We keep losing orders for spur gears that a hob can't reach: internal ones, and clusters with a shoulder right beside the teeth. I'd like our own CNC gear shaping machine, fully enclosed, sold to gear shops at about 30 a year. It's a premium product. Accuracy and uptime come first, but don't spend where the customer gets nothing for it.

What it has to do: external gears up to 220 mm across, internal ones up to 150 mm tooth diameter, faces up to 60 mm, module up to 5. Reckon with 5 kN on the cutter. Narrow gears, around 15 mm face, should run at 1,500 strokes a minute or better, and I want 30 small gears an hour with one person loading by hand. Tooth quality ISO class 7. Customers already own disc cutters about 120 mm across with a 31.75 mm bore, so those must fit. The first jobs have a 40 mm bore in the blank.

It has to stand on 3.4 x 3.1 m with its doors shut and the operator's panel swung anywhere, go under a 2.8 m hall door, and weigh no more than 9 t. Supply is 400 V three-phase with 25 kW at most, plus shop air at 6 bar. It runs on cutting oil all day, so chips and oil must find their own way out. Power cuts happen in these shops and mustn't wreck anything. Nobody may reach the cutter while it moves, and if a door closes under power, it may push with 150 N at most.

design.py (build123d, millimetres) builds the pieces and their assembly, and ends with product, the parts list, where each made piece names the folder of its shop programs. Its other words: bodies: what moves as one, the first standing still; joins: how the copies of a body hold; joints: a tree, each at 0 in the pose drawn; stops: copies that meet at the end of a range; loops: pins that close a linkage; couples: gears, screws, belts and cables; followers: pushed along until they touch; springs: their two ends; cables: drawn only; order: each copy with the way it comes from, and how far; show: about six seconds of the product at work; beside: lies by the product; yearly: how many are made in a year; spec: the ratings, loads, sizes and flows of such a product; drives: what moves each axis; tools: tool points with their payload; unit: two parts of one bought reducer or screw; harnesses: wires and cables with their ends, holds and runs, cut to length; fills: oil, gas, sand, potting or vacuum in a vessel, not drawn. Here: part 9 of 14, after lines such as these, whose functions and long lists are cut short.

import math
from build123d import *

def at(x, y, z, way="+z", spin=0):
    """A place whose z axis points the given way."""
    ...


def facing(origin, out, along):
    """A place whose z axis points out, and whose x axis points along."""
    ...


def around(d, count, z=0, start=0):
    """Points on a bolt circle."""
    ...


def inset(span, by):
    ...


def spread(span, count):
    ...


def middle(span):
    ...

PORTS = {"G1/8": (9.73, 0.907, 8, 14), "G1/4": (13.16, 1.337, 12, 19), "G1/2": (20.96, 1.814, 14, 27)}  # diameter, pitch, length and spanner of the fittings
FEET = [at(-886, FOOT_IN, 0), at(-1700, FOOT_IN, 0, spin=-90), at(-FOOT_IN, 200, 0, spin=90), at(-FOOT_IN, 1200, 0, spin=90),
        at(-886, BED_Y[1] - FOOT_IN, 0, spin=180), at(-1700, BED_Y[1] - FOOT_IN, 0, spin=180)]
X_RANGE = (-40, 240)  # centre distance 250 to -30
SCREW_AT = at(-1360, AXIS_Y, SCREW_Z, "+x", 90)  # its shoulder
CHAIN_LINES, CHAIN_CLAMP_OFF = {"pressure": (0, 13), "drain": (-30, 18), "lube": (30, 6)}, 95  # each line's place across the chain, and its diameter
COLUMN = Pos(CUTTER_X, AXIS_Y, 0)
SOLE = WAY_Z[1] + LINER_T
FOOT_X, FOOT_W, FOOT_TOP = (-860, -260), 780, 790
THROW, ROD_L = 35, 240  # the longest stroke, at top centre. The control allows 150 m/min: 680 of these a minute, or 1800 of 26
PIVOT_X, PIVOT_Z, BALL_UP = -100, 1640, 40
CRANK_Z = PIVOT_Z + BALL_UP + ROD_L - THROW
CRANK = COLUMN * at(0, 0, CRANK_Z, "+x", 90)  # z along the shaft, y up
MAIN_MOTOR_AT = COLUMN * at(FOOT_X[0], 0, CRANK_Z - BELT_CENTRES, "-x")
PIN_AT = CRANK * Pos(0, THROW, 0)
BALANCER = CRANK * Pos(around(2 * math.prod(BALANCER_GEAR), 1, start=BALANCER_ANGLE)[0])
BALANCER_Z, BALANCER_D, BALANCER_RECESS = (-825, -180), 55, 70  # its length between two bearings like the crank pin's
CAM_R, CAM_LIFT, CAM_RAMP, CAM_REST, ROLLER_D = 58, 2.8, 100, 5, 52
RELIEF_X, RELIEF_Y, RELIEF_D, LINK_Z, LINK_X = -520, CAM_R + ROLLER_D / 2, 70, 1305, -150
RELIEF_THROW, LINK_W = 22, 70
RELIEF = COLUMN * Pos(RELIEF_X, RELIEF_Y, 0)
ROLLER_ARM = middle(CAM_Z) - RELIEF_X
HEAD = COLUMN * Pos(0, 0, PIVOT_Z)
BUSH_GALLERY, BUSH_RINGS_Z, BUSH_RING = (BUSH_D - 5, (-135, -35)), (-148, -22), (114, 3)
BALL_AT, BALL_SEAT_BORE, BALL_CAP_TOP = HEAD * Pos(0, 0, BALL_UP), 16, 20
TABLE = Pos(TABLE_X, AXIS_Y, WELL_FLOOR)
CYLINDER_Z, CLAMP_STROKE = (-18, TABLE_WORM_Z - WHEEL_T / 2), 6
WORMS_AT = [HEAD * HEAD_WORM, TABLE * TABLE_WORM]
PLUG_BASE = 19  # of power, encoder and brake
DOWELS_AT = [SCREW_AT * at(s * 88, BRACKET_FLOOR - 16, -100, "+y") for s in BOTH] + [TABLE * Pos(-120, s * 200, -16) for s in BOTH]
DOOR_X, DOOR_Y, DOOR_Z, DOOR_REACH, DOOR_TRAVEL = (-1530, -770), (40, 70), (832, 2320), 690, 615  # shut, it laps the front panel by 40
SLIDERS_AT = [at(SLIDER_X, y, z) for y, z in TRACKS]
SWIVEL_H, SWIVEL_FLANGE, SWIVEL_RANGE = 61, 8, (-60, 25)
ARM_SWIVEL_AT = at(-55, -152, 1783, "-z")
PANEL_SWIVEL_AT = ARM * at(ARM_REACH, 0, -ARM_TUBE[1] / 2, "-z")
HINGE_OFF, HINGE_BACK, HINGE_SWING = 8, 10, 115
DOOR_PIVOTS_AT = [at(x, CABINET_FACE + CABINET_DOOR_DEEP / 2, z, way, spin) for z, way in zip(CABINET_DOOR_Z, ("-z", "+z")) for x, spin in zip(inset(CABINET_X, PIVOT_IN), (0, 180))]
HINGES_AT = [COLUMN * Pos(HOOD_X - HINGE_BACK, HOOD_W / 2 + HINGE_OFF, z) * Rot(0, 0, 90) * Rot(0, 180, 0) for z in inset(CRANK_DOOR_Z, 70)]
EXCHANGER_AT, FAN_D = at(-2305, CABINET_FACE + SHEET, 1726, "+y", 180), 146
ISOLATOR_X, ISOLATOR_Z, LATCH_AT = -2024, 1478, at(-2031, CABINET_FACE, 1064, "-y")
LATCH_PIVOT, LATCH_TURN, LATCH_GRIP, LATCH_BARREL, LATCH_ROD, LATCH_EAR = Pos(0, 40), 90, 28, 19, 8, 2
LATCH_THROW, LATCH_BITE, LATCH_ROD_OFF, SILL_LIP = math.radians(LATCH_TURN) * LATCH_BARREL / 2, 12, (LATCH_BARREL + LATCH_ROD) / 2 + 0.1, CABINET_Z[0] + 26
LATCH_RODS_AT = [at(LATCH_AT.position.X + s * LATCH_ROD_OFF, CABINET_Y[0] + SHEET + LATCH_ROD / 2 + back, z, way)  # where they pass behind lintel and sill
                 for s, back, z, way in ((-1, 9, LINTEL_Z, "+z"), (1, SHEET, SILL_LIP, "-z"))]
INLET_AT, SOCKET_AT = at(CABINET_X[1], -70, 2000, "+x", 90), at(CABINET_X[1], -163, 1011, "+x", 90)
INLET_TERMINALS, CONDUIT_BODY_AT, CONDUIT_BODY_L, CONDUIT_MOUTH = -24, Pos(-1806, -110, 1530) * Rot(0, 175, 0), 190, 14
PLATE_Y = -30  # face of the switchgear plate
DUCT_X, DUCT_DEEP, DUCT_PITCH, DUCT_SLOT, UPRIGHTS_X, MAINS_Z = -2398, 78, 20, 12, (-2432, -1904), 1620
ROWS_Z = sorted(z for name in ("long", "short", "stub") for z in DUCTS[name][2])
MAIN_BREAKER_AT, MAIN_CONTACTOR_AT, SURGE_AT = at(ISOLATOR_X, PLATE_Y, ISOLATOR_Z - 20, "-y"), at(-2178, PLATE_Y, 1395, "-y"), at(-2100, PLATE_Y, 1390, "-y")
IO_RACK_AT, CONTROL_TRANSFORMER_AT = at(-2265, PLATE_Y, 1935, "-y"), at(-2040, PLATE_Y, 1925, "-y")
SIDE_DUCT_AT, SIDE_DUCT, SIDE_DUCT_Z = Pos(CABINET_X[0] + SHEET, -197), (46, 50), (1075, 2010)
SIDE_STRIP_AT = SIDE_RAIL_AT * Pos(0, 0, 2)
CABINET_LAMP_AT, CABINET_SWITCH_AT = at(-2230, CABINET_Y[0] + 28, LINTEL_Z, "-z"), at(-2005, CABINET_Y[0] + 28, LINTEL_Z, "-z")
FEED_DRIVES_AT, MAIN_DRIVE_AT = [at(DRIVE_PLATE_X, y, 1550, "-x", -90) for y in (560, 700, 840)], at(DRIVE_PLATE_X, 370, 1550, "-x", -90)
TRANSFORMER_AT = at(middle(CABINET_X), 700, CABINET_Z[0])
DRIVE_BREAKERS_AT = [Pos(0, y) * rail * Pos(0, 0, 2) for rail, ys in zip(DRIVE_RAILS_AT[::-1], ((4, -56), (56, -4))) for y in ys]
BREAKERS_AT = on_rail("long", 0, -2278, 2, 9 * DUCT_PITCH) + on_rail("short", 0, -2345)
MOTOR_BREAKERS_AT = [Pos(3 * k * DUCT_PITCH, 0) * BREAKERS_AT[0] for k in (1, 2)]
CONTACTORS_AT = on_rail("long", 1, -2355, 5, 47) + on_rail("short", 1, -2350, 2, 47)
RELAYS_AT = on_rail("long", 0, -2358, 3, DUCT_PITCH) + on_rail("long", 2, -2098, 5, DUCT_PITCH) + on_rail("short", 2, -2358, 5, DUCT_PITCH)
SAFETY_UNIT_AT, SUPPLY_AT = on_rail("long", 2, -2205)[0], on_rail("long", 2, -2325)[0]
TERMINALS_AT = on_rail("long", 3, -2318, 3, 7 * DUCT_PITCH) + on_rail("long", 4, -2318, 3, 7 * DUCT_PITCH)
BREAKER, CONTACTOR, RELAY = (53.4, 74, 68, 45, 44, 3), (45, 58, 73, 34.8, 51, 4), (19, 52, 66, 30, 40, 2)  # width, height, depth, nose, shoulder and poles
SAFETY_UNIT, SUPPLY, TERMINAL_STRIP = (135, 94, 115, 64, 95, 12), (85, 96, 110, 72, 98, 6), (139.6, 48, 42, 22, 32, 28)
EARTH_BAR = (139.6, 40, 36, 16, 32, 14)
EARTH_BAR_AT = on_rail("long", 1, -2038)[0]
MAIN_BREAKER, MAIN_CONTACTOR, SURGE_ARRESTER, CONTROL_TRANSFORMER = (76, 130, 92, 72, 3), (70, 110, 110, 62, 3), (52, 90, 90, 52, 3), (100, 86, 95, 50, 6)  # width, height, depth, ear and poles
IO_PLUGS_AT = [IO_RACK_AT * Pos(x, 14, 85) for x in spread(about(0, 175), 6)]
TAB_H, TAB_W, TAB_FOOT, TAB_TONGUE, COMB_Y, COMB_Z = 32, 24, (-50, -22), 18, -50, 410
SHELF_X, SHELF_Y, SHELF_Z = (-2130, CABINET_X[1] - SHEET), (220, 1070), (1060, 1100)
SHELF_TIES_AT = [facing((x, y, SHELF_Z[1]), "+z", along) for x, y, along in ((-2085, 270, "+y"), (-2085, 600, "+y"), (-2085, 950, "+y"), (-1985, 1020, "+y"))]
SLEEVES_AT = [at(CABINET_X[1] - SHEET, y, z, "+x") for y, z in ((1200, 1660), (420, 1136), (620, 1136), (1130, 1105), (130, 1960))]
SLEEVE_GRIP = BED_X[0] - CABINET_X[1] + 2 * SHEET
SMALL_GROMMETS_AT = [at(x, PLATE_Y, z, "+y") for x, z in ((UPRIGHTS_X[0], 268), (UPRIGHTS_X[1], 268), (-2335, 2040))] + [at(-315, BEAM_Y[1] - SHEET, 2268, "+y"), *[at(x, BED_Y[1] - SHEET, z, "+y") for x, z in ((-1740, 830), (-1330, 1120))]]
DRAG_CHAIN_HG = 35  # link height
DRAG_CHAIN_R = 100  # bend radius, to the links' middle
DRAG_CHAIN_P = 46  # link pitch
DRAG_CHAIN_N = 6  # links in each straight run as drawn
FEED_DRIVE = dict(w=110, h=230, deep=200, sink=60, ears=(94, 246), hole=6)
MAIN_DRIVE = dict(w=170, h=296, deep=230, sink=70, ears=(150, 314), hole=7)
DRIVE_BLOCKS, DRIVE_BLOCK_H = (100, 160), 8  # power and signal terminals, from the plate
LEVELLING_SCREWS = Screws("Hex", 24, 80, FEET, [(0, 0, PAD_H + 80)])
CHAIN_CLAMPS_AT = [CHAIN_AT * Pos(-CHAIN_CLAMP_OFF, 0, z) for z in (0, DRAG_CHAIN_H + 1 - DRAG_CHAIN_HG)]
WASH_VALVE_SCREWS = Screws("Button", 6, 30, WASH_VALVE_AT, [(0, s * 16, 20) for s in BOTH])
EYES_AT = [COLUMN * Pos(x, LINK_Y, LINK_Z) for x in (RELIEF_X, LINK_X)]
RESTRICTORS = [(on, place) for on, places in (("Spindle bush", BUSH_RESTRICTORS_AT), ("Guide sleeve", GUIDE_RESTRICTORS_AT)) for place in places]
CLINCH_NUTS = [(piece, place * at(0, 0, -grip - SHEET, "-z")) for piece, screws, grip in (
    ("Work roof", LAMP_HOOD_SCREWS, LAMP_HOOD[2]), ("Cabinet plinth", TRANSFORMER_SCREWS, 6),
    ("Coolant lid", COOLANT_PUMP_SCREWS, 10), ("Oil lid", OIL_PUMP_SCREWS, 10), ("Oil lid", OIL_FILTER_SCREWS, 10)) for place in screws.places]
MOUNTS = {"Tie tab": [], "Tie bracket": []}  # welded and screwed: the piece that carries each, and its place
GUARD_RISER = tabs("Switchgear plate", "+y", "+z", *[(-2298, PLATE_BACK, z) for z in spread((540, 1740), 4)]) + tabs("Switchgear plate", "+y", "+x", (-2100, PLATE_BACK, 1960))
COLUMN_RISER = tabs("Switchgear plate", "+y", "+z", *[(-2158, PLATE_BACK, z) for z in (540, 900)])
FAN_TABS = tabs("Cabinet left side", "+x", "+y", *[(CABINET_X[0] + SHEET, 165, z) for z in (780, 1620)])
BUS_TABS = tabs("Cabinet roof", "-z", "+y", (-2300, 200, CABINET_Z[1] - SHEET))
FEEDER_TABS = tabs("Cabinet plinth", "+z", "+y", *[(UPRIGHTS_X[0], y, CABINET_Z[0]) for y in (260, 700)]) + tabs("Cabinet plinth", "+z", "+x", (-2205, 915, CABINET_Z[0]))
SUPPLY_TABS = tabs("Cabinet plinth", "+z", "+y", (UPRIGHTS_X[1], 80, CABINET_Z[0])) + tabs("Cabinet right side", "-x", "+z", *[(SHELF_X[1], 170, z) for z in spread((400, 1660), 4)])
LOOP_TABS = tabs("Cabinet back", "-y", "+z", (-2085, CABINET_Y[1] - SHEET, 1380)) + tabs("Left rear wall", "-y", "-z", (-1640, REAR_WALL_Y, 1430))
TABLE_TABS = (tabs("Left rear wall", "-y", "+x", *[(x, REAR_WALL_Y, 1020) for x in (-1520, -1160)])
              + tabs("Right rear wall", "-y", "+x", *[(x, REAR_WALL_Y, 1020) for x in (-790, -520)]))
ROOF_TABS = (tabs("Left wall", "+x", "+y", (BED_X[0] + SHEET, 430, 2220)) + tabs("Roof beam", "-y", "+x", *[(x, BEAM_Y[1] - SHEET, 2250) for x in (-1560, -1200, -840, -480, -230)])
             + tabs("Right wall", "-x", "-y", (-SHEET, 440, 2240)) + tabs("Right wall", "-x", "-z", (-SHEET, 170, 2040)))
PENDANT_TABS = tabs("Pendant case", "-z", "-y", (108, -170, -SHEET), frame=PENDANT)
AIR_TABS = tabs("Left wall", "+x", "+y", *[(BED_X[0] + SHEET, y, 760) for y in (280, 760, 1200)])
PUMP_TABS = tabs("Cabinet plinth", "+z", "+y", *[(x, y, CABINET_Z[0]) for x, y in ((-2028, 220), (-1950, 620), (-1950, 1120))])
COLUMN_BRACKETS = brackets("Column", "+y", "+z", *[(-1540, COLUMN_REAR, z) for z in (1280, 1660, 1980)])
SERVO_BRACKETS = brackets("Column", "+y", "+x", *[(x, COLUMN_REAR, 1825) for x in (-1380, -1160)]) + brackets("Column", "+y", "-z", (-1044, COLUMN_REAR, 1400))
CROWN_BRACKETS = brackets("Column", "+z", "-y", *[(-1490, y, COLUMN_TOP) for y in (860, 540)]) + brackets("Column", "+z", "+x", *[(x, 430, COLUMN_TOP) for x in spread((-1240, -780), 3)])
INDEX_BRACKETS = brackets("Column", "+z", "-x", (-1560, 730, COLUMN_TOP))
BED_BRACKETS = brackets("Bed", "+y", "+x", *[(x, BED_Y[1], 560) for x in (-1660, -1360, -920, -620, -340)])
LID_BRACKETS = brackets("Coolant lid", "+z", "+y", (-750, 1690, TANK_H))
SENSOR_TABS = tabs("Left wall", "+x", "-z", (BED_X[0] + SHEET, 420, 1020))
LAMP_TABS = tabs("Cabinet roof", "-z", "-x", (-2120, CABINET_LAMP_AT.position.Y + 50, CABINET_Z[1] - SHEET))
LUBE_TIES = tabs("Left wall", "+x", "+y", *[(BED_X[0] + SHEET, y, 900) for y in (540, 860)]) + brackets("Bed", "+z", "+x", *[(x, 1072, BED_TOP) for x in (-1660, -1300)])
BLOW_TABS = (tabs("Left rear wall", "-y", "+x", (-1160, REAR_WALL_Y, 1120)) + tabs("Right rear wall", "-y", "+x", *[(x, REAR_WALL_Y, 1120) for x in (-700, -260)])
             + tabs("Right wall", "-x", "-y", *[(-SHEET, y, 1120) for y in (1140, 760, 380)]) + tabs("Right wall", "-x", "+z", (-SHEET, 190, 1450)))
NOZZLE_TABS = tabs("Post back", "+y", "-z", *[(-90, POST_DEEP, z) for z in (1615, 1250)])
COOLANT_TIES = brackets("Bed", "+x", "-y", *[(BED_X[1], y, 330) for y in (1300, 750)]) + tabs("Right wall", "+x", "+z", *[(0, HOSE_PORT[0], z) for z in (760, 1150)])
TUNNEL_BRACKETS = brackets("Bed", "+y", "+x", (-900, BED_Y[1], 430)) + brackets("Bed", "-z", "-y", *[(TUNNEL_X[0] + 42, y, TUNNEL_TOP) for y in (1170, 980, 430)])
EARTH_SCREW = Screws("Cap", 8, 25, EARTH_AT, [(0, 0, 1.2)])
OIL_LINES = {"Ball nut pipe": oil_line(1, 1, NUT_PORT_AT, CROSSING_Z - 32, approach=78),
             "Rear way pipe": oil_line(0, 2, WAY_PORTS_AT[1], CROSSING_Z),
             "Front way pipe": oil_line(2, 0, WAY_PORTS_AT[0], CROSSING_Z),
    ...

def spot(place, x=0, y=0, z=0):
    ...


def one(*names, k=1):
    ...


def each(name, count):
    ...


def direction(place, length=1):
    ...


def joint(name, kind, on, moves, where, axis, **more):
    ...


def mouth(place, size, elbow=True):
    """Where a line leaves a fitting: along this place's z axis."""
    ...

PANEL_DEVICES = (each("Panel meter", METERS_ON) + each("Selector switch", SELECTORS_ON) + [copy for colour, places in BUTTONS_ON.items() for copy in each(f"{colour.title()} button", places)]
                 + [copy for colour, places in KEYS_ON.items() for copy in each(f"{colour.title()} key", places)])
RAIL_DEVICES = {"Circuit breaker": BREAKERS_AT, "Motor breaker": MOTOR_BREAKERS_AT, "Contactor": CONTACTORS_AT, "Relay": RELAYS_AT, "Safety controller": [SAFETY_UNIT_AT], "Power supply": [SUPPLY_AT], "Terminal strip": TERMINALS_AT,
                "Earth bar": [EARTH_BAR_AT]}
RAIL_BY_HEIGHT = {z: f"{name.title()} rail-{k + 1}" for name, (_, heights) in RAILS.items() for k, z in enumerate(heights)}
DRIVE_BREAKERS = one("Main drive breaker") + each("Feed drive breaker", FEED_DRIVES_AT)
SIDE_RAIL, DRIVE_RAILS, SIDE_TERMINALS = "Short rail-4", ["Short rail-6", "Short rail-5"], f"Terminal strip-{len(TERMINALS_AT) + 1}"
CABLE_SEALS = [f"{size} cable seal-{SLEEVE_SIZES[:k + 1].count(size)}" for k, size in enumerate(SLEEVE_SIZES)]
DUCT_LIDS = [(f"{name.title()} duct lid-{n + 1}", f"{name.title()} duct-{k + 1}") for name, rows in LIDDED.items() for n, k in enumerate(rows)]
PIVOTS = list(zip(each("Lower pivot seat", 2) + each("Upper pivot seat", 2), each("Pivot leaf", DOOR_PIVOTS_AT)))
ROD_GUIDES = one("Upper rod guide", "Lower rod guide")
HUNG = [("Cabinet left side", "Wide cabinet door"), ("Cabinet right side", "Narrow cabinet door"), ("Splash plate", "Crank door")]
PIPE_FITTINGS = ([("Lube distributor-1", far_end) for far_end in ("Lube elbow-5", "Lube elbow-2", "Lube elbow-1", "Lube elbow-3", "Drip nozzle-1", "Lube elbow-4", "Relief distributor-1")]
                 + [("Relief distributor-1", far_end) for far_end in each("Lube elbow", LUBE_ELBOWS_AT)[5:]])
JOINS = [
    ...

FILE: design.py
    *[[f"Tie tab-{k + 1}", f"{on}-1", "weld"] for k, (on, _) in enumerate(MOUNTS["Tie tab"])],
    *[[f"{a}-{k}", f"{b}-1", "weld"] for a, b in (("Drum cheek", "Drum core"), ("Beam end", "Roof beam"), ("Arm cap", "Pendant arm")) for k in (1, 2)],
    *[[copy, "Cabinet left side-1", "weld"] for copy in ("Side duct-1", SIDE_RAIL)],
    *[[*one(name, "Side duct"), "weld"] for name in ("Side duct strap", "Side duct shoe")], [SIDE_TERMINALS, SIDE_RAIL, "snap"],
    *[[f"Tank tie-{k + 1}", f"Oil tank side-{k}", "weld"] for k in (1, 2)],
    *[[side, f"{name}-1", "weld"] for name in ("Coolant tank", "Oil tank") for side in each(f"{name} side", 2)],
    *[[*one("Outrigger", "Outrigger foot", k=k), "weld"] for k in (1, 2)],
    *[[*one(f"Cabinet {side} side", name), "weld"] for side in ("left", "right") for name in ("Cabinet plinth", "Cabinet back", "Cabinet roof", "Cabinet lintel", "Switchgear plate")],
    *[[f"Hinge {half} half-{k}", f"{name}-1", "weld"] for k in (1, 2) for half, name in zip(("frame", "door"), HUNG[2])],
    *[[seat, f"Cabinet {name}-1", "weld"] for (seat, _), name in zip(PIVOTS, ("plinth", "plinth", "roof", "roof"))],
    *[[leaf, f"{door}-1", "weld"] for (_, leaf), (_, door) in zip(PIVOTS, HUNG[:2] * 2)],
    *[[guide, "Narrow cabinet door-1", "weld"] for guide in ROD_GUIDES],
    *[[f"{name}-1", fitting_copy, "crimp"] for name, ends in zip(OIL_LINES, PIPE_FITTINGS) for fitting_copy in ends],
    *[[liner, "Column-1", "glue"] for liner in each("Way liner", 2)], *[[*one("Way strip", "Way", k=k), "glue"] for k in (1, 2)],
    *[[*one(plate, "Front panel"), "glue"] for plate in ("Rating plate", "Oil chart plate", "Notice plate", "Sight pane")],
    ["Seam seal-1", "Left rear wall-1", "glue"], ["Number plate-1", "Sill-1", "glue"], ["Notice plate-2", "Bracket cap-1", "glue"],
    # Many bought rings, pins and inserts are drawn at nominal size, and are tight by their tolerance
    *[[*one(a, b), "press"] for a, b in (
        ("Tail bearing inner", "Ball screw"), ("Tail bearing outer", "Tail bracket"), ("Front bearing inner", "Crankshaft"), ("Rear bearing inner", "Crankshaft"),
        ("Pin bearing inner", "Crank slide"), ("Pin bearing outer", "Connecting rod"), ("Relief cam", "Crankshaft"), ("Ball seat", "Cutter spindle"), ("Spindle seal", "Seal ring"),
        ("Spindle scraper", "Seal ring"), ("Pin seal", "Connecting rod"), ("Balancer gear", "Crankshaft"), ("Table oil pan", "Table housing"), ("Worm jet", "Table housing"))],
    *[[insert, f"{on}-1", "press"] for insert, (on, _) in zip(each("Restrictor", RESTRICTORS), RESTRICTORS)],
    *[[nut, f"{on}-1", "press"] for nut, (on, _) in zip(each("Clinch nut", CLINCH_NUTS), CLINCH_NUTS)],
    *[[dowel, "Bed-1", "press"] for dowel in each("Dowel", DOWELS_AT)], *[[*one("Buffer", "End stop", k=k), "glue"] for k in (1, 2)],
    *[[f"{a}-{k}", f"{b}-1", "press"] for a, b in (
        ("Relief bush", "Column"), ("Link eye ring", "Relief link"), ("Pivot bearing outer", "Head housing"),
        ("Sleeve bearing inner", "Guide sleeve")) for k in (1, 2)],
    ["Balancer gear-2", "Balancer shaft-1", "press"], ["Pin bearing outer-3", "Column-1", "press"], *[[f"Pin bearing inner-{k}", "Balancer shaft-1", "press"] for k in (2, 3)],  # the rear outer ring floats
    *[[ring, "Spindle bush-1", "press"] for ring in each("Bush ring", BUSH_RINGS_Z)],  # stretched into their grooves
    *[[*one("Relief pin", name), "press"] for name in ("Relief shaft", "Cam lever")],
    *[[*one(a, b, k=k), "press"] for a, b in (("Pivot bearing inner", "Trunnion"), ("Worm seal", "Motor bell")) for k in (1, 2)],
    *[[f"Worm bearing inner-{k + 1}", f"Worm-{k // 2 + 1}", "press"] for k in range(4)],
    *[[f"Worm bearing outer-{k + 1}", ("Head housing-1", "Table housing-1")[k // 2], "press"] for k in range(4)],  # pushed in, and clamped by cap and bell
    *[[f"Coupling-{k + 1}", shaft, "clamp"] for k, driven in enumerate(("Worm-1", "Worm-2", "Ball screw-1")) for shaft in (driven, f"Feed servo shaft-{k + 1}")],
    ["Chip conveyor-1", "Coolant tank-1", "rests"], ["Spray gun-1", "Gun fork-1", "rests"],
    *[[screw, pad, "rests"] for screw, pad in zip(LEVELLING_SCREWS.copies, each("Levelling pad", FEET))],
    *[[device, "Pendant case-1", "snap"] for device in PANEL_DEVICES + ["Stop button-1"]],  # buttons, keys and selectors are drawn tight by a collar behind
    *[[copy, RAIL_BY_HEIGHT[round(place.position.Z)], "snap"] for name, places in RAIL_DEVICES.items() for copy, place in zip(each(name, places), places)],
    *[[rail, "Cabinet right side-1", "weld"] for rail in DRIVE_RAILS], *[[breaker, DRIVE_RAILS[k // 2], "snap"] for k, breaker in enumerate(DRIVE_BREAKERS)],
    *[[lid, channel, "snap"] for lid, channel in DUCT_LIDS],
]

RELIEF_SWING = math.degrees(CAM_LIFT / ROLLER_ARM)
HEAD_SWING = RELIEF_SWING * RELIEF_THROW / (PIVOT_Z - LINK_Z)
JOINTS = [
    joint("radial feed", "slide", "frame", "column", COLUMN * Pos(middle(FOOT_X), 0, SOLE), "+x", range=list(X_RANGE)),
    joint("ball screw", "hinge", "frame", "ball screw", SCREW_AT, "+x"),
    joint("crank", "hinge", "column", "crank", CRANK, "+x"),
    joint("main rotor", "hinge", "column", "main rotor", MAIN_MOTOR_AT, "+x"),
    joint("balancer", "hinge", "column", "balancer", BALANCER * Pos(0, 0, middle(BALANCER_Z)), "+x"),
    joint("crank pin", "hinge", "crank", "rod", PIN_AT, "+x"),  # the relief leans the rod by 0.6 minutes of arc, and its rollers bear 4
    joint("relief lever", "hinge", "column", "relief shaft", RELIEF * Pos(0, 0, CRANK_Z), "+z", range=[-RELIEF_SWING, 0]),
    joint("cam roller", "hinge", "relief shaft", "roller", RELIEF * Pos(ROLLER_ARM, 0, CRANK_Z), "+x"),
    joint("head relief", "hinge", "column", "head", HEAD * Pos(PIVOT_X, 0), "+y", range=[0, HEAD_SWING]),
    joint("link eye", "ball", "head", "link", EYES_AT[1], "+z", range=[-0.5, 0.5]),
    joint("cutter rotation", "hinge", "head", "guide sleeve", HEAD, "+z"),
    joint("cutter worm", "hinge", "head", "cutter worm", WORMS_AT[0], "+y"),
    joint("stroke", "slide", "guide sleeve", "spindle", BALL_AT, "+z", range=list(inset((-2 * THROW, 0), -0.5))),  # its length and height are bolted settings without joints
    joint("table", "hinge", "frame", "table", TABLE, "+z"),
    joint("table worm", "hinge", "frame", "table worm", WORMS_AT[1], "+y"),
    joint("work clamp", "slide", "table", "drawbar", TABLE, "+z", range=[0, CLAMP_STROKE]),
    joint("door", "slide", "frame", "door", SLIDERS_AT[0], "+x", range=[0, DOOR_TRAVEL]),  # it closes only while both yellow buttons are held
    joint("crank door", "hinge", "column", "crank door", HINGES_AT[0], "+z", range=[0, HINGE_SWING], holds_by="hand"),  # the magnetic catch holds it shut
    joint("arm swivel", "hinge", "frame", "arm", ARM_SWIVEL_AT, "+z", range=list(SWIVEL_RANGE), holds_by=one("Swivel base", "Swivel rotor")),
    joint("pendant swivel", "hinge", "arm", "pendant", PANEL_SWIVEL_AT, "+z", range=list(SWIVEL_RANGE), holds_by=one("Swivel base", "Swivel rotor", k=2)),
    joint("wide cabinet door", "hinge", "frame", "wide door", DOOR_PIVOTS_AT[0], "-z", range=[0, HINGE_SWING], holds_by="hand", after={"cabinet latch": LATCH_TURN, "narrow cabinet door": 90}),
    joint("narrow cabinet door", "hinge", "frame", "narrow door", DOOR_PIVOTS_AT[1], "+z", range=[0, HINGE_SWING], holds_by="hand", after={"cabinet latch": LATCH_TURN}),
    joint("cabinet latch", "hinge", "narrow door", "latch", LATCH_AT * LATCH_PIVOT, "-y", range=[0, LATCH_TURN], holds_by=one("Cabinet latch", "Latch handle")),
    joint("upper rod", "slide", "narrow door", "upper rod", LATCH_RODS_AT[0], "-z", range=[0, LATCH_THROW]),
    joint("lower rod", "slide", "narrow door", "lower rod", LATCH_RODS_AT[1], "+z", range=[0, LATCH_THROW]),
    joint("supply lead", "ball", "frame", "conduit body", CONDUIT_BODY_AT, "+z", slack=True),
]

# ---------------------------------------------------------------- wiring
# 400 V, three phases, 32 A: inlet, 40 A main breaker, main contactor, matching transformer. All wire from there to the next breaker is 10 mm2.
# Each drive has its breaker: 32 A and 10 mm2 for the main motor's 26 A; 16 A and 4 mm2 for the 12 A of each servo. They don't all pull at once.
# Breakers and contactors 1 to 3: oil pump 4.7 A, coolant pump 1.1 A, conveyor 0.4 A. Breaker 4: control transformer and 24 V supply.
# Breakers 2 and 3 are motor protectors, set to 1.1 and 0.4 A; the oil pump has a thermal protector in its winding.
# 230 V 1 A behind breaker 5: cabinet lamp; fans and heat exchanger by contactor 4; lubrication pump by contactor 5.
# 24 V 10 A, with a 2 A fuse plug in each way: control, drives, sensors, and by the relays tower, work lamp, valves, door lock and brake.
# Stop button, door switch and crank door catch: two channels each to the safety controller, whose contactors 6 and 7 drop main contactor and brake.
# It reads the mirror contacts of all three, and takes the drives' torque off by a line of its own.
# The stop is of category 1: "safe" opens at once, and the control brakes the crank at the drive's peak torque, in 0.41 s from 1800 strokes.
# Main contactor, brake and torque drop 0.6 s later; after the stop button, so do pumps, conveyor, door, blow-off and the detented clamp valve.
# If the mains fail, the brake alone needs 1.2 s. Either way the accumulator feeds bush and guide for 4 s after the pump has stopped.
PLUG_REACH = {"fitting": 0, "lead": 0, "ferrule": 5, "pluggable": 10, "ring": 15, "RJ45": 22, "M8": 32, "D-sub": 34, "M12": 40, "M23": 64, "M40": 90}
MAIN_CABLE, SERVO_CABLE, ENCODER_CABLE = ("4x10 screened chain cable", 17.1), ("4x2.5 screened chain cable", 10.1), ("8x0.25 screened chain cable, twisted pairs", 6.8)
PUMP_CABLE, CORD, SIGNAL_CABLE, BUS_CABLE = ("4x1 oil-proof cable", 7), ("3x0.75 oil-proof cable", 6), ("4x0.34 screened chain cable", 5.2), ("Cat6", 6)
SWITCH_LEAD = ("white 3x0.5 oil-proof cable", 7)
AIR_HOSE, BLOW_HOSE, LUBE_TUBE = ("black PU hose 8x5", 8), ("black PU hose 6x4", 6), ("white nylon hose 6x4", 6)
OIL_HOSE, WIDE_OIL_HOSE = ("black hydraulic hose 13x6", 13), ("black hydraulic hose 18x12", 18)
COOLANT_HOSE, NOZZLE_HOSE, WASH_HOSE = ("black NBR hose 30x22", 30), ("black NBR hose 20x13", 20), ("black NBR hose 11x7", 11)
COLOURS = {"PE": "green-yellow", "N": "light blue", "0V": "white", **dict.fromkeys(("230V", "L", "lamp", "fans", "lube"), "red")}
ENCODER_NETS = ("5V", "GND", "data+", "data-", "clock+", "clock-")
PANEL, WIRED, PIPED = at(0, PLATE_Y, 0, "-y"), EARTH_SCREW.copies[0], WASH_VALVE_SCREWS.copies[0]
HARNESSES = []


def phases(name):
    return [f"{name} L{k}" for k in (1, 2, 3)]


def channels(name):
    return [f"{name} {pin}" for pin in (11, 12, 21, 22)]

class Harness:
    """A tree of runs between ends and ties. A run's stations are their names, and points that it is led through."""

    def __init__(self, name, after=WIRED, bend=8):
        self.name, self.after, self.bend = name, after, bend
        self.ends, self.holds, self.runs, self.wires, self.cables = {}, {}, [], [], []
        self.places, self.pins, self.neighbours, self.ducts = {}, {}, {}, {}
        HARNESSES.append(self)

    def end(self, name, on, by, place, nets=(), **more):
        """The place's z axis points out of the terminal, and its x axis along the pins, which carry the nets."""
        plane = Plane(place)
        self.ends[name] = {"on": on, "by": by, "at": spot(place), "out": direction(place), "row": direction(place * Rot(0, 90, 0)), **more}
        self.places[name] = (plane.origin + plane.z_dir * PLUG_REACH[by.split()[0]], plane.z_dir, -plane.z_dir)
        self.pins[name] = {net: str(pin) for pin, net in enumerate(nets, 1) if net}
        return name

    def ties(self, mounts, d):
        """Cable ties for a bundle of diameter d. One without a mount only gathers it."""
        names = [f"tie {len(self.holds) + k + 1}" for k in range(len(mounts))]
        for name, (on, place) in zip(names, mounts):
            self.holds[name] = {**({"tie": on} if on else {}), "at": spot(place, z=d / 2), "along": direction(place * Rot(0, 90, 0))}
            self.places[name] = (Vector(spot(place, z=d / 2)), Plane(place).x_dir, Plane(place).x_dir)
        return names

    def fitting(self, on, place, size, elbow=False):
        """An end on a screwed fitting, within 3 of its bore's rim."""
        return self.end(on, on, "fitting", mouth(place, size, elbow) * Pos(PORTS[size][0] // 4 - 3, 0))

    def grip(self, by, place, leaving=1):
        """A hold in a clamp or grommet, along the place's z axis. With leaving -1 the free run goes on against it."""
        self.holds[by] = {"by": by, "at": spot(place), "along": direction(place)}
        self.places[by] = (place.position, Plane(place).z_dir * leaving, Plane(place).z_dir)
        return by

    def chain(self, line):
        """The run through the drag chain. Gives its clamps on bed and column."""
        clamps = [self.grip(copy, place * at(0, CHAIN_LINES[line][0], DRAG_CHAIN_HG / 2, "+x"), way) for copy, place, way in zip(each("Hose clamp", 2), CHAIN_CLAMPS_AT, (1, -1))]
        self.runs.append({"via": [clamps[0], round(2 * (CHAIN_CLAMP_OFF + DRAG_CHAIN_N * DRAG_CHAIN_P) + math.pi * DRAG_CHAIN_R), clamps[1]], "chain": True})
        return clamps

    def line(self, kind, *stations, **more):
        """One hose, laid from end to end."""
        self.lay(*stations, **more)
        self.cable(kind, 0, stations[0], stations[-1])

    def lay(self, *stations, slack=0, **more):
        """Free runs, each cut to the length of a fair curve."""
        held = [k for k, station in enumerate(stations) if isinstance(station, str)]
        for i, j in zip(held, held[1:]):
            (start, leaving, _), (end, _, arriving) = self.places[stations[i]], self.places[stations[j]]
            line = [start, *map(Vector, stations[i + 1:j]), end]
            pulls = [way * (2 / max(1, 1 + way.dot(chord.normalized()))) for way, chord in ((leaving, line[1] - start), (arriving, end - line[-2]))]
            curve = Edge.make_spline(line, pulls, scale=False)
            points = [spot(Pos(curve @ t)) for t in spread((0, 1), 2 * len(line) + 1)[1:-1]]
            self.runs.append({"via": [stations[i], math.ceil(curve.length + slack), *points, stations[j]], **more})

    def dress(self, *stations, inside=None):
        """Wires bent by hand from station to station. They branch where three ways meet."""
        stations = [station if isinstance(station, str) else tuple(station) for station in stations]
        for a, b in zip(stations, stations[1:]):
            self.ducts[a, b] = self.ducts[b, a] = {"in": inside} if inside else {}
            if b not in self.neighbours.setdefault(a, []):
                self.neighbours[a].append(b)
                self.neighbours.setdefault(b, []).append(a)

    def join(self, mm2, colour, amps, *ends):
        """Wires from end to end, for each net that they share."""
        for net in dict.fromkeys(net for end in ends for net in self.pins[end]):
            pins = [f"{end}.{self.pins[end][net]}" for end in ends if net in self.pins[end]]
            self.wires += [[net, a, b, f"{mm2} mm2 {COLOURS.get(net, colour)}", 0 if net == "PE" else amps] for a, b in zip(pins, pins[1:])]

    def cable(self, kind, amps, a, b):
        shades = ("brown", "black", "grey", "blue", "white", "pink")
        cores = [[net, pin, self.pins[b][net], *(("green-yellow", 0) if net == "PE" else (shade, amps))] for (net, pin), shade in zip(self.pins[a].items(), shades)]
        self.cables.append({"kind": kind[0], "d": kind[1], "from": a, "to": b, **({"cores": cores} if cores else {})})

    def words(self):
        def where(station):
            return self.places[station][0] if isinstance(station, str) else Vector(station)

        names = {station: station for station in self.neighbours if isinstance(station, str)}
        holds, runs, done = dict(self.holds), list(self.runs), set()
        for k, fork in enumerate([station for station, others in self.neighbours.items() if len(others) > 2 and station not in names], 1):
            names[fork] = f"fork {k}"
            holds[names[fork]] = {"at": list(fork), "along": spot(Pos((where(self.neighbours[fork][-1]) - where(fork)).normalized()))}
        for way in ([station, other] for station in names for other in self.neighbours[station] if (station, other) not in done):
            while way[-1] not in names:
                way.append(next(other for other in self.neighbours[way[-1]] if other != way[-2]))
            done.add((way[-1], way[-2]))
            legs = [where(b) - where(a) for a, b in zip(way, way[1:])]
            turns = [math.radians(a.get_angle(b)) for a, b in zip(legs, legs[1:])]
            long = sum(leg.length for leg in legs) - self.bend * sum(2 * math.tan(turn / 2) - turn for turn in turns)
            runs.append({"via": [names[way[0]], math.ceil(long), *map(list, way[1:-1]), names[way[-1]]], "dressed": True, **self.ducts[way[0], way[1]]})
        return {"name": self.name, "after": self.after, "ends": self.ends, "holds": holds, "runs": runs, "wires": self.wires, "cables": self.cables}


class Loom(Harness):
    """Wires that are gathered along rows into one upright, at a depth of their own off a panel."""

    def __init__(self, name, panel, upright, depth, **more):
        super().__init__(name, **more)
        self.panel, self.upright, self.depth, self.rows = panel, upright, depth, {}

    def tap(self, x, row):
        """A point of a row at which wires leave it."""
        self.rows.setdefault(row, {self.upright}).add(x)
        return spot(self.panel, x, row, self.depth)

    def gather(self):
        for row, xs in self.rows.items():
            self.dress(*[self.tap(x, row) for x in sorted(xs)])
        self.dress(*[self.tap(self.upright, row) for row in sorted(self.rows)])

    def terminals(self, device, side, nets, across=0, pitch=5):
        """Terminals on top of a device (side 1) or under it (-1), wired through the nearest slot of the next duct."""
        on, place, size = device
        middle_at = place * at(across, side * size[1] / 2, min((0.7 if (size, side) == (BREAKER, -1) else 0.6) * size[2], 56), "+y" if side > 0 else "-y")
        x, y, z = spot(middle_at)
        slot = DUCT_X + DUCT_PITCH * round((x - DUCT_X) / DUCT_PITCH)
        row = min((row for row in ROWS_Z if side * row > side * z), key=lambda row: abs(row - z))
        pins = {str(k + 1): spot(middle_at, (k - (len(nets) - 1) / 2) * pitch) for k in range(len(nets))}
        name = self.end(f"{on} {'top' if side > 0 else 'foot'} {round(across)}", on, "ferrule", Pos(slot - x, 0) * middle_at, nets, pins=pins)
        self.dress(name, (slot, y, row - side * 14), self.tap(slot, row))
        return name

    def share(self, net, device, ends, mm2, amps, first=0):
        """A wire for each of the ends that has the net, from a way of its own on a bridged strip."""
        pins = [f"{end}.{self.pins[end].pop(net)}" for end in ends if net in self.pins[end]]
        groups = [(side, across) for side in (1, -1) for across in GROUPS][first:]
        for k, (side, across) in zip(range(0, len(pins), 4), groups):
            group = self.terminals(device, side, [None] * len(pins[k:k + 4]), across)
            self.wires += [[net, f"{group}.{way}", pin, f"{mm2} mm2 {COLOURS.get(net, 'blue')}", amps] for way, pin in enumerate(pins[k:k + 4], 1)]


def devices(name, places, size):
    return [(copy, place, size) for copy, place in zip(each(name, places), places)]


BREAKERS, CONTACTORS, RELAYS = devices("Circuit breaker", BREAKERS_AT, BREAKER), devices("Contactor", CONTACTORS_AT, CONTACTOR), devices("Relay", RELAYS_AT, RELAY)
BREAKERS[1:1] = devices("Motor breaker", MOTOR_BREAKERS_AT, BREAKER)
STRIPS, GROUPS = devices("Terminal strip", TERMINALS_AT, TERMINAL_STRIP), range(-3 * DUCT_PITCH, 4 * DUCT_PITCH, DUCT_PITCH)
EARTH, RAIL_SUPPLY, SAFETY = ("Earth bar-1", EARTH_BAR_AT, EARTH_BAR), ("Power supply-1", SUPPLY_AT, SUPPLY), ("Safety controller-1", SAFETY_UNIT_AT, SAFETY_UNIT)
STEP_DOWN = ("Control transformer-1", CONTROL_TRANSFORMER_AT, CONTROL_TRANSFORMER)
DRIVES = dict(zip(("main", "infeed", "cutter", "table"), [("Main drive-1", MAIN_DRIVE_AT, MAIN_DRIVE)] + devices("Feed drive", FEED_DRIVES_AT, FEED_DRIVE)))
PUMPS = {"oil pump": 4.7, "coolant pump": 1.1, "conveyor": 0.4}
# The machine's cables, each on four terminals of the lowest row: kind, amps and nets
FIELD = {
    "lower fan": (CORD, 0.2, ["fans", "N", "PE"]),
    "upper fan": (CORD, 0.2, ["fans", "N", "PE"]),
    "work lamp": (SIGNAL_CABLE, 0.5, ["work lamp", "0V"]),
    "tower": (SIGNAL_CABLE, 0.1, ["red", "amber", "green", "0V"]),
    "door switch": (SIGNAL_CABLE, 0.1, channels("door")),
    "door lock": (SIGNAL_CABLE, 0.3, [None, None, "0V", "door lock"]),
    "blow valve": (SIGNAL_CABLE, 0.2, [None, None, "0V", "blow"]),
    "stop button": (SIGNAL_CABLE, 0.1, channels("stop")),
    "control": (CORD, 1.6, ["+24V", "0V", "PE"]),
    "lube pump": (CORD, 0.2, ["lube", "N", "PE"]),
    "brake": (SIGNAL_CABLE, 1.2, [None, None, "0V", "brake"]),
    "oil switch": (SIGNAL_CABLE, 0.1, ["+24V", None, "0V", "oil up"]),
    "index": (SIGNAL_CABLE, 0.1, ["+24V", None, "0V", "top centre"]),
    "crank door": (SIGNAL_CABLE, 0.1, channels("crank door")),
    "door ends": (SIGNAL_CABLE, 0.1, ["+24V", "door open", "0V", "door shut"]),
    "clamp": (SIGNAL_CABLE, 1.3, ["clamp", "0V"]),
    "unclamp": (SIGNAL_CABLE, 1.3, ["unclamp", "0V"]),
    "clamp switch": (SIGNAL_CABLE, 0.1, ["+24V", None, "0V", "clamped"]),
    **{name: (PUMP_CABLE, amps, phases(name) + ["PE"]) for name, amps in PUMPS.items()},
}
FIELD_GROUPS = dict(zip(FIELD, [(strip, across) for strip in STRIPS[3:] for across in GROUPS]))


def lugs(harness, on, place, size, side, nets):
    """The three terminals on top of a device on the plate, or under it."""
    return harness.end(f"{on} {'top' if side > 0 else 'foot'}", on, "ferrule", place * at(0, side * size[1] / 2, 0.4 * size[2] + 3, "+y" if side > 0 else "-y"), nets, pitch=round(size[0] / 3, 1))


def transformer_end(harness, name, y, nets):
    """Terminals on the transformer's yoke, and the point over them."""
    place = TRANSFORMER_AT * Pos(0, y, 360)
    return harness.end(name, "Transformer-1", "ferrule", place, nets, pitch=14), spot(place, z=90)


def breaker_end(harness, k, side, nets):
    place = DRIVE_BREAKERS_AT[k] * at(0, side * BREAKER[1] / 2, 42, "+y" if side > 0 else "-y")
    return harness.end(DRIVE_BREAKERS[k], DRIVE_BREAKERS[k], "ferrule", place, nets, pitch=round(BREAKER[0] / 3, 1))


def drive_end(harness, axis, side, block_number, by, nets, **more):
    on, place, size = DRIVES[axis]
    face = place * at(0, side * (size["h"] / 2 + DRIVE_BLOCK_H), DRIVE_BLOCKS[block_number], "+y" if side > 0 else "-y")
    return harness.end(f"{axis} drive X{2 - side + block_number}", on, by, face, nets, **more)


def wire_mains():
    mains, x, terminal_block = Harness("Mains", bend=22), UPRIGHTS_X[1], INLET_AT * at(0, 3, 44, "-z")
    inlet = mains.end("inlet", "Mains inlet-1", "ferrule", terminal_block, phases("mains") + ["PE"], pins={str(k): spot(terminal_block, *p) for k, p in enumerate(around(14, 4), 1)})
    breaker = lugs(mains, "Main breaker-1", MAIN_BREAKER_AT, MAIN_BREAKER, 1, phases("mains"))
    earth = mains.end("earth", EARTH[0], "ferrule", EARTH_BAR_AT * at(GROUPS[-1], EARTH_BAR[1] / 2, 24, "+y"), ["PE"])
    fork = spot(PANEL, x, MAINS_Z, 26)
    mains.dress(inlet, spot(INLET_AT, 0, 6, -14), spot(PANEL, x, 2030, 26), fork, (ISOLATOR_X, mains.ends[breaker]["at"][1], MAINS_Z), breaker)
    mains.dress(fork, spot(PANEL, x, ROWS_Z[4], 26), (*mains.ends[earth]["at"][:2], ROWS_Z[4]), earth, inside="Upright duct-2")
    mains.join(16, "black", 32, inlet, breaker, earth)

    link = Harness("Breaker link", bend=22)
    ends = [lugs(link, *device, -1, phases("switched")) for device in (
        ("Main breaker-1", MAIN_BREAKER_AT, MAIN_BREAKER), ("Surge arrester-1", SURGE_AT, SURGE_ARRESTER), ("Main contactor-1", MAIN_CONTACTOR_AT, MAIN_CONTACTOR))]
    loop = [(*link.ends[end]["at"][:2], ROWS_Z[4] + 34) for end in ends]
    link.dress(ends[1], loop[1])
    link.dress(ends[0], *loop, ends[2])
    link.join(10, "black", 26, ends[0], ends[2])
    link.join(10, "black", 7, ends[0], ends[1])

    feeder, x = Harness("Transformer feeder", bend=18), UPRIGHTS_X[0]
    contactor = lugs(feeder, "Main contactor-1", MAIN_CONTACTOR_AT, MAIN_CONTACTOR, 1, phases("primary"))
    primary, over = transformer_end(feeder, "primary", 150, phases("primary"))
    depth, low, floor = 52, SMALL_GROMMETS_AT[0].position.Z, feeder.ties(FEEDER_TABS, 13)
    feeder.dress(contactor, *[spot(PANEL, *p, depth) for p in ((MAIN_CONTACTOR_AT.position.X, ROWS_Z[6]), (x, ROWS_Z[6]), (x, low))], floor[0], inside="Upright duct-1")
    behind = FEEDER_TABS[-1][1].position.Y
    feeder.dress(*floor[:2], (x, behind, low), floor[2], (over[0], behind, low), (over[0], behind, over[2]), over, primary)
    feeder.join(10, "black", 26, contactor, primary)

    taps = Harness("Drive feeder", bend=22)
    secondary, over = transformer_end(taps, "secondary", 90, phases("drives"))
    feet = [breaker_end(taps, k, -1, phases("drives")) for k in range(len(DRIVES))]
    under = [(*taps.ends[foot]["at"][:2], over[2]) for foot in feet]
    taps.dress(secondary, over, (under[0][0], *over[1:]), *under)
    for corner, foot in zip(under, feet):
        taps.dress(corner, foot)
    taps.join(10, "black", 26, secondary, *feet)


def wire_power():
    loom = Loom("Power wiring", PANEL, UPRIGHTS_X[1], 54, bend=10)
    pole, coil_pole = round(BREAKER[0] / 3, 1), CONTACTOR[0] / 4
    arrester = []
    for k, net in enumerate(phases("switched"), -1):
        top, slot = SURGE_AT * at(k * round(SURGE_ARRESTER[0] / 3, 1), SURGE_ARRESTER[1] / 2, 0.4 * SURGE_ARRESTER[2] + 3, "+y"), DUCT_X + (16 + k) * DUCT_PITCH
        arrester.append(loom.end(f"Surge arrester-1 top {k + 2}", "Surge arrester-1", "ferrule", top, [net]))
        loom.dress(arrester[-1], *[(slot, top.position.Y, ROWS_Z[7] - under) for under in (60, 14)], loom.tap(slot, ROWS_Z[7]))
    loom.join(10, "black", 7, *arrester, *[loom.terminals(breaker, 1, [net], k * pole) for breaker in BREAKERS[3::-1] for k, net in enumerate(phases("switched"), -1)])
    earthed = []
    for (name, amps), breaker, contactor in zip(PUMPS.items(), BREAKERS, CONTACTORS):
        strip, across = FIELD_GROUPS[name]
        earthed.append(loom.terminals(strip, 1, FIELD[name][2], across))
        loom.join(1.5, "black", amps, loom.terminals(breaker, -1, phases(f"{name} feed"), pitch=pole), loom.terminals(contactor, 1, phases(f"{name} feed"), -coil_pole / 2, coil_pole),
                  loom.terminals(contactor, -1, phases(name), -coil_pole / 2, coil_pole), earthed[-1])
    two_phases = phases("control")[::2]
    earthed.append(loom.terminals(RAIL_SUPPLY, 1, two_phases + ["PE"], 7, 8))
    loom.join(1.5, "black", 1.3, loom.terminals(BREAKERS[3], -1, two_phases, pitch=2 * pole), loom.terminals(STEP_DOWN, -1, two_phases, -34, 16), earthed[-1])
    earthed.append(loom.terminals(STRIPS[2], 1, ["PE"], GROUPS[-1]))
    loom.share("PE", EARTH, earthed, 1.5, 0)

    # behind the plate: from the transformer's earth and the drives' breakers up the side wall
    riser, low, high = loom.ties(SUPPLY_TABS[:2], 9) + loom.ties(SUPPLY_TABS[2:3], 13) + loom.ties(SUPPLY_TABS[3:], 24), SMALL_GROMMETS_AT[1].position.Z, 1790
    x, y, _ = loom.holds[riser[-1]]["at"]
    earth, over = transformer_end(loom, "transformer earth", 30, ["PE"])
    yoke, row, crown, logic = [earth, over], [], [], [loom.terminals(RAIL_SUPPLY, -1, ["+24V", "0V"], 27, 8), loom.terminals(SAFETY, 1, ["torque off"], 61)]
    loom.join(10, "black", 0, loom.terminals(EARTH, -1, ["PE"], GROUPS[-1]), earth)
    for k, axis in enumerate(DRIVES):
        nets = phases(f"{axis} drive")
        bond, over = transformer_end(loom, f"{axis} drive earth", -10 - 40 * k, ["PE"])
        breaker, supply = breaker_end(loom, k, 1, nets), drive_end(loom, axis, 1, 0, "ferrule", nets + ["PE"], pitch=12)
        logic.append(drive_end(loom, axis, 1, 1, "ferrule", ["+24V", "0V", "torque off"], pitch=8))
        tops = [(*loom.ends[end]["at"][:2], high) for end in (supply, logic[-1])]
        row.append((*loom.ends[breaker]["at"][:2], SHELF_Z[0] - 110))
        loom.dress(bond, over)
        loom.dress(breaker, row[-1])
        loom.dress(supply, *tops, logic[-1])
        loom.join(*((10, "black", 26) if axis == "main" else (4, "black", 12)), breaker, bond, supply)
        yoke.append(over)
        crown.append(tops[0])
    loom.join(1.5, "blue", 2, *logic)
    foot, branch = (x, y, over[2]), (x, y, row[0][2])
    loom.dress(*yoke, (over[0], y, over[2]), foot)
    loom.dress(*row, branch)
    loom.dress(loom.tap(loom.upright, low), riser[0], inside="Upright duct-2")
    loom.dress(riser[0], (x, y, low), riser[1], foot, riser[2], branch, *riser[3:], (x, y, high), (crown[0][0], y, high), *crown)
    loom.gather()


def wire_controls():
    loom = Loom("Control wiring", PANEL, UPRIGHTS_X[0], 30)
    pole, coil_pole = round(BREAKER[0] / 3, 1), CONTACTOR[0] / 4
    # 230 V
    loom.terminals(STEP_DOWN, -1, ["230V", "N", "PE"], 25, 16)
    loom.terminals(BREAKERS[4], 1, ["230V"], -pole)
    loom.terminals(BREAKERS[4], -1, ["L"], -pole)
    for contactor, net in zip(CONTACTORS[3:5], ("fans", "lube")):
        loom.terminals(contactor, 1, ["L"], -1.5 * coil_pole)
        loom.terminals(contactor, -1, [net], -1.5 * coil_pole)
    # safety circuit
    for across, name in zip((-45, 0, 45), ("stop", "door", "crank door")):
        loom.terminals(SAFETY, -1, channels(name), across, 11)
    for across, nets in zip((-45, 0, 39), (["+24V", "0V", "reset", "safe"], ["safe 1", "safe 2", "mirror 0", "mirror 3"], ["setting", "running", "auxiliaries"])):
        loom.terminals(SAFETY, 1, nets, across, 11)
    for k, contactor in enumerate(CONTACTORS[5:]):
        loom.terminals(contactor, 1, [("+24V", "enable 1")[k], f"mirror {k}"], -coil_pole, coil_pole)
        loom.terminals(contactor, -1, [f"enable {k + 1}", f"mirror {k + 1}"], -coil_pole, coil_pole)
    coil = loom.end("main coil", "Main contactor-1", "ferrule", facing(spot(PANEL, MAIN_CONTACTOR_AT.position.X - MAIN_CONTACTOR[0] / 2, ROWS_Z[5], 60), "-x", "+z"), ["enable 2", "0V", "mirror 2", "mirror 3"], pitch=8)
    loom.dress(coil, spot(PANEL, DUCT_X + 150, ROWS_Z[5], 60), loom.tap(DUCT_X + 120, ROWS_Z[5]))
    # the rack's outputs work contactors and relays
    switched = ("red", "amber", "green", "clamp", "unclamp", "door", "door lock", "blow", "brake", "work lamp", "reset", "setting", "running")
    outputs = [f"Y{k}" for k in range(len(switched) + 5)]
    feeds = {"brake": "enable 2", **dict.fromkeys(("clamp", "unclamp", "door", "blow"), "auxiliaries")}
    for relay, output, net in zip(RELAYS, outputs, switched):
        loom.terminals(relay, 1, [output, "0V"], pitch=8)
        loom.terminals(relay, -1, [feeds.get(net, "+24V"), net], pitch=8)
    for contactor, output in zip(CONTACTORS, outputs[len(switched):][::-1] + ["safe 1", "safe 2"]):
        loom.terminals(contactor, 1, [output], 1.5 * coil_pole)
        loom.terminals(contactor, -1, ["0V"], 1.5 * coil_pole)
    modules = [["+24V", "0V", "PE", "safe"], ["oil up", "top centre", "clamped", "door open", "door shut"]] + [outputs[k:k + 5] for k in range(0, len(outputs), 5)]
    modules[-1].append("auxiliaries")  # the only supply of the outputs for pumps and conveyor
    for on, place, nets in zip(each("Io plug", IO_PLUGS_AT), IO_PLUGS_AT, modules):
        x, y, z = spot(place, 0, -33, 18)
        loom.dress(loom.end(on, on, "ferrule", facing((x, y, z), "-z", "+y"), nets, pitch=5), (x, y, ROWS_Z[-1]), loom.tap(DUCT_X + DUCT_PITCH * round((x - DUCT_X) / DUCT_PITCH), ROWS_Z[-1]))
    for name in [name for name in FIELD if name not in PUMPS]:
        loom.terminals(FIELD_GROUPS[name][0], 1, FIELD[name][2], FIELD_GROUPS[name][1])
    # the socket on the right wall; on the left wall, the side strip and the way up to lamp and door switch
    socket = loom.end("socket", "Valve socket-1", "lead", SOCKET_AT * Rot(180, 0, 0), ["door", "0V"], pitch=3)
    x, y, z = spot(SOCKET_AT, z=-20)
    loom.dress(socket, (x, y, z), (x, y, ROWS_Z[3]), loom.tap(x, ROWS_Z[3]))
    strip = loom.end("side strip", SIDE_TERMINALS, "ferrule", SIDE_STRIP_AT * at(-35, TERMINAL_STRIP[1] / 2, 12, "+y"), ["fans", "N", "PE"], pitch=6.2)
    lamp = loom.end("lamp", "Cabinet lamp-1", "ferrule", CABINET_LAMP_AT * facing((-150, -10, 13), "-x", "+y"), ["lamp", "N", "PE"], pitch=6)
    switch = loom.end("lamp switch", "Cabinet door switch-1", "ferrule", CABINET_SWITCH_AT * at(0, -20, 13, "-y"), ["L", "lamp"], pitch=8)
    x, y, z = spot(SIDE_STRIP_AT, -35, 60, 12)
    wall, lintel = (x, y, ROWS_Z[3]), spot(CABINET_LAMP_AT, -195, -10, 13)
    loom.dress(strip, (x, y, z), wall, loom.tap(x, ROWS_Z[3]))
    loom.dress(switch, spot(CABINET_SWITCH_AT, 0, -50, 13), *loom.ties(LAMP_TABS, 6), spot(CABINET_LAMP_AT, -195, -50, 13), lintel, lamp)
    loom.dress(wall, (x, lintel[1], ROWS_Z[3]), (x, *lintel[1:]), lintel, inside="Side duct-1")

    ends = list(loom.ends)
    for net, strip, across in (("0V", STRIPS[0], -33), ("+24V", STRIPS[1], -13)):
        loom.join(2.5, "blue", 8, loom.terminals(RAIL_SUPPLY, -1, [net], across), loom.terminals(strip, -1, [net], GROUPS[-1]))
        loom.share(net, strip, ends, 0.75, 0.3)
    loom.share("N", STRIPS[2], ends, 0.75, 0.3)
    loom.share("PE", STRIPS[2], ends, 0.75, 0, first=3)
    loom.join(0.75, "blue", 0.3, *ends)
    loom.gather()

    lead = Harness("Exchanger lead", "@wide door")
    ends = (lead.end("strip", SIDE_TERMINALS, "ferrule", SIDE_STRIP_AT * at(35, TERMINAL_STRIP[1] / 2, 28, "+y"), ["fans", "N", "PE"], pitch=6.2),
            lead.end("exchanger", "Heat exchanger-1", "lead", EXCHANGER_AT * at(65, -300, 42, "-y"), ["fans", "N", "PE"]))
    tie, = lead.ties([("Side duct-1", SIDE_DUCT_AT * facing((SIDE_DUCT[0], 0, middle(SIDE_DUCT_Z) - 370), "+x", "-y"))], CORD[1])
    lead.lay(ends[0], *[spot(SIDE_STRIP_AT, x, 72, 44) for x in (-10, -160)], tie)
    lead.lay(tie, spot(SIDE_STRIP_AT, -245, -44, 64), ends[1], slack=50)
    lead.cable(CORD, 0.3, *ends)


def field_cable(harness, name, first_tie, on, by, place, *way):
    """One of the machine's cables: from its terminals over the tie comb to the harness's first tie, and from where it leaves the harness to its unit."""
    (kind, amps, nets), ((strip, strip_at, size), across) = FIELD[name], FIELD_GROUPS[name]
    start = harness.end(f"{name} terminals", strip, "ferrule", strip_at * at(across, -size[1] / 2, size[2] / 2, "-y"), nets, pitch=5)
    x = harness.ends[start]["at"][0]
    tie, = harness.ties([("Tie comb-1", facing((x, COMB_Y, COMB_Z), "-y", "-z"))], kind[1])
    to_x, _, to_z = harness.holds[first_tie]["at"]
    harness.lay(start, tie, (x, PLATE_Y, COMB_Z - 66), ((x + to_x) / 2, 45, min(380, to_z + 40)), first_tie)
    harness.lay(*way, harness.end(name, on, by, place, nets, keyed="numbered sleeve"))
    harness.cable(kind, amps, start, name)


def motor_cables(harness, axis, on, place, size, first_tie, last_tie, ways=((), ())):
    """Power and encoder cable of a servo, from under its drive to a tie, and from another tie to its plugs."""
    power = (MAIN_CABLE, 26, "M40 6") if axis == "main" else (SERVO_CABLE, 12, "M23 6")
    lines = ((*power, "ferrule", [f"{axis} {phase}" for phase in "UVW"] + ["PE"]), (ENCODER_CABLE, 0.2, "M23 12", "D-sub 15", [f"{axis} {net}" for net in ENCODER_NETS]))
    for k, (kind, amps, plug, by, nets) in enumerate(lines):
        start = drive_end(harness, axis, -1, k, by, nets, **({} if k else {"pitch": 12}))
        end = harness.end(f"{axis} {('motor', 'encoder')[k]}", on, plug, motor_socket(place, size, k), nets)
        harness.lay(start, first_tie)
        harness.lay(last_tie, *ways[k], end)
        harness.cable(kind, amps, start, end)


def motor_socket(place, size, k):
    return place * at(0, size["square"] / 2 + PLUG_BASE, size["plugs"][k], "+y")


def shelf_tie(harness, k, d):
    return harness.ties([("Cable shelf-1", SHELF_TIES_AT[k])], d)[0]


def wall_seal(harness, k):
    return harness.grip(CABLE_SEALS[k], SLEEVES_AT[k] * Pos(0, 0, SLEEVE_GRIP / 2))
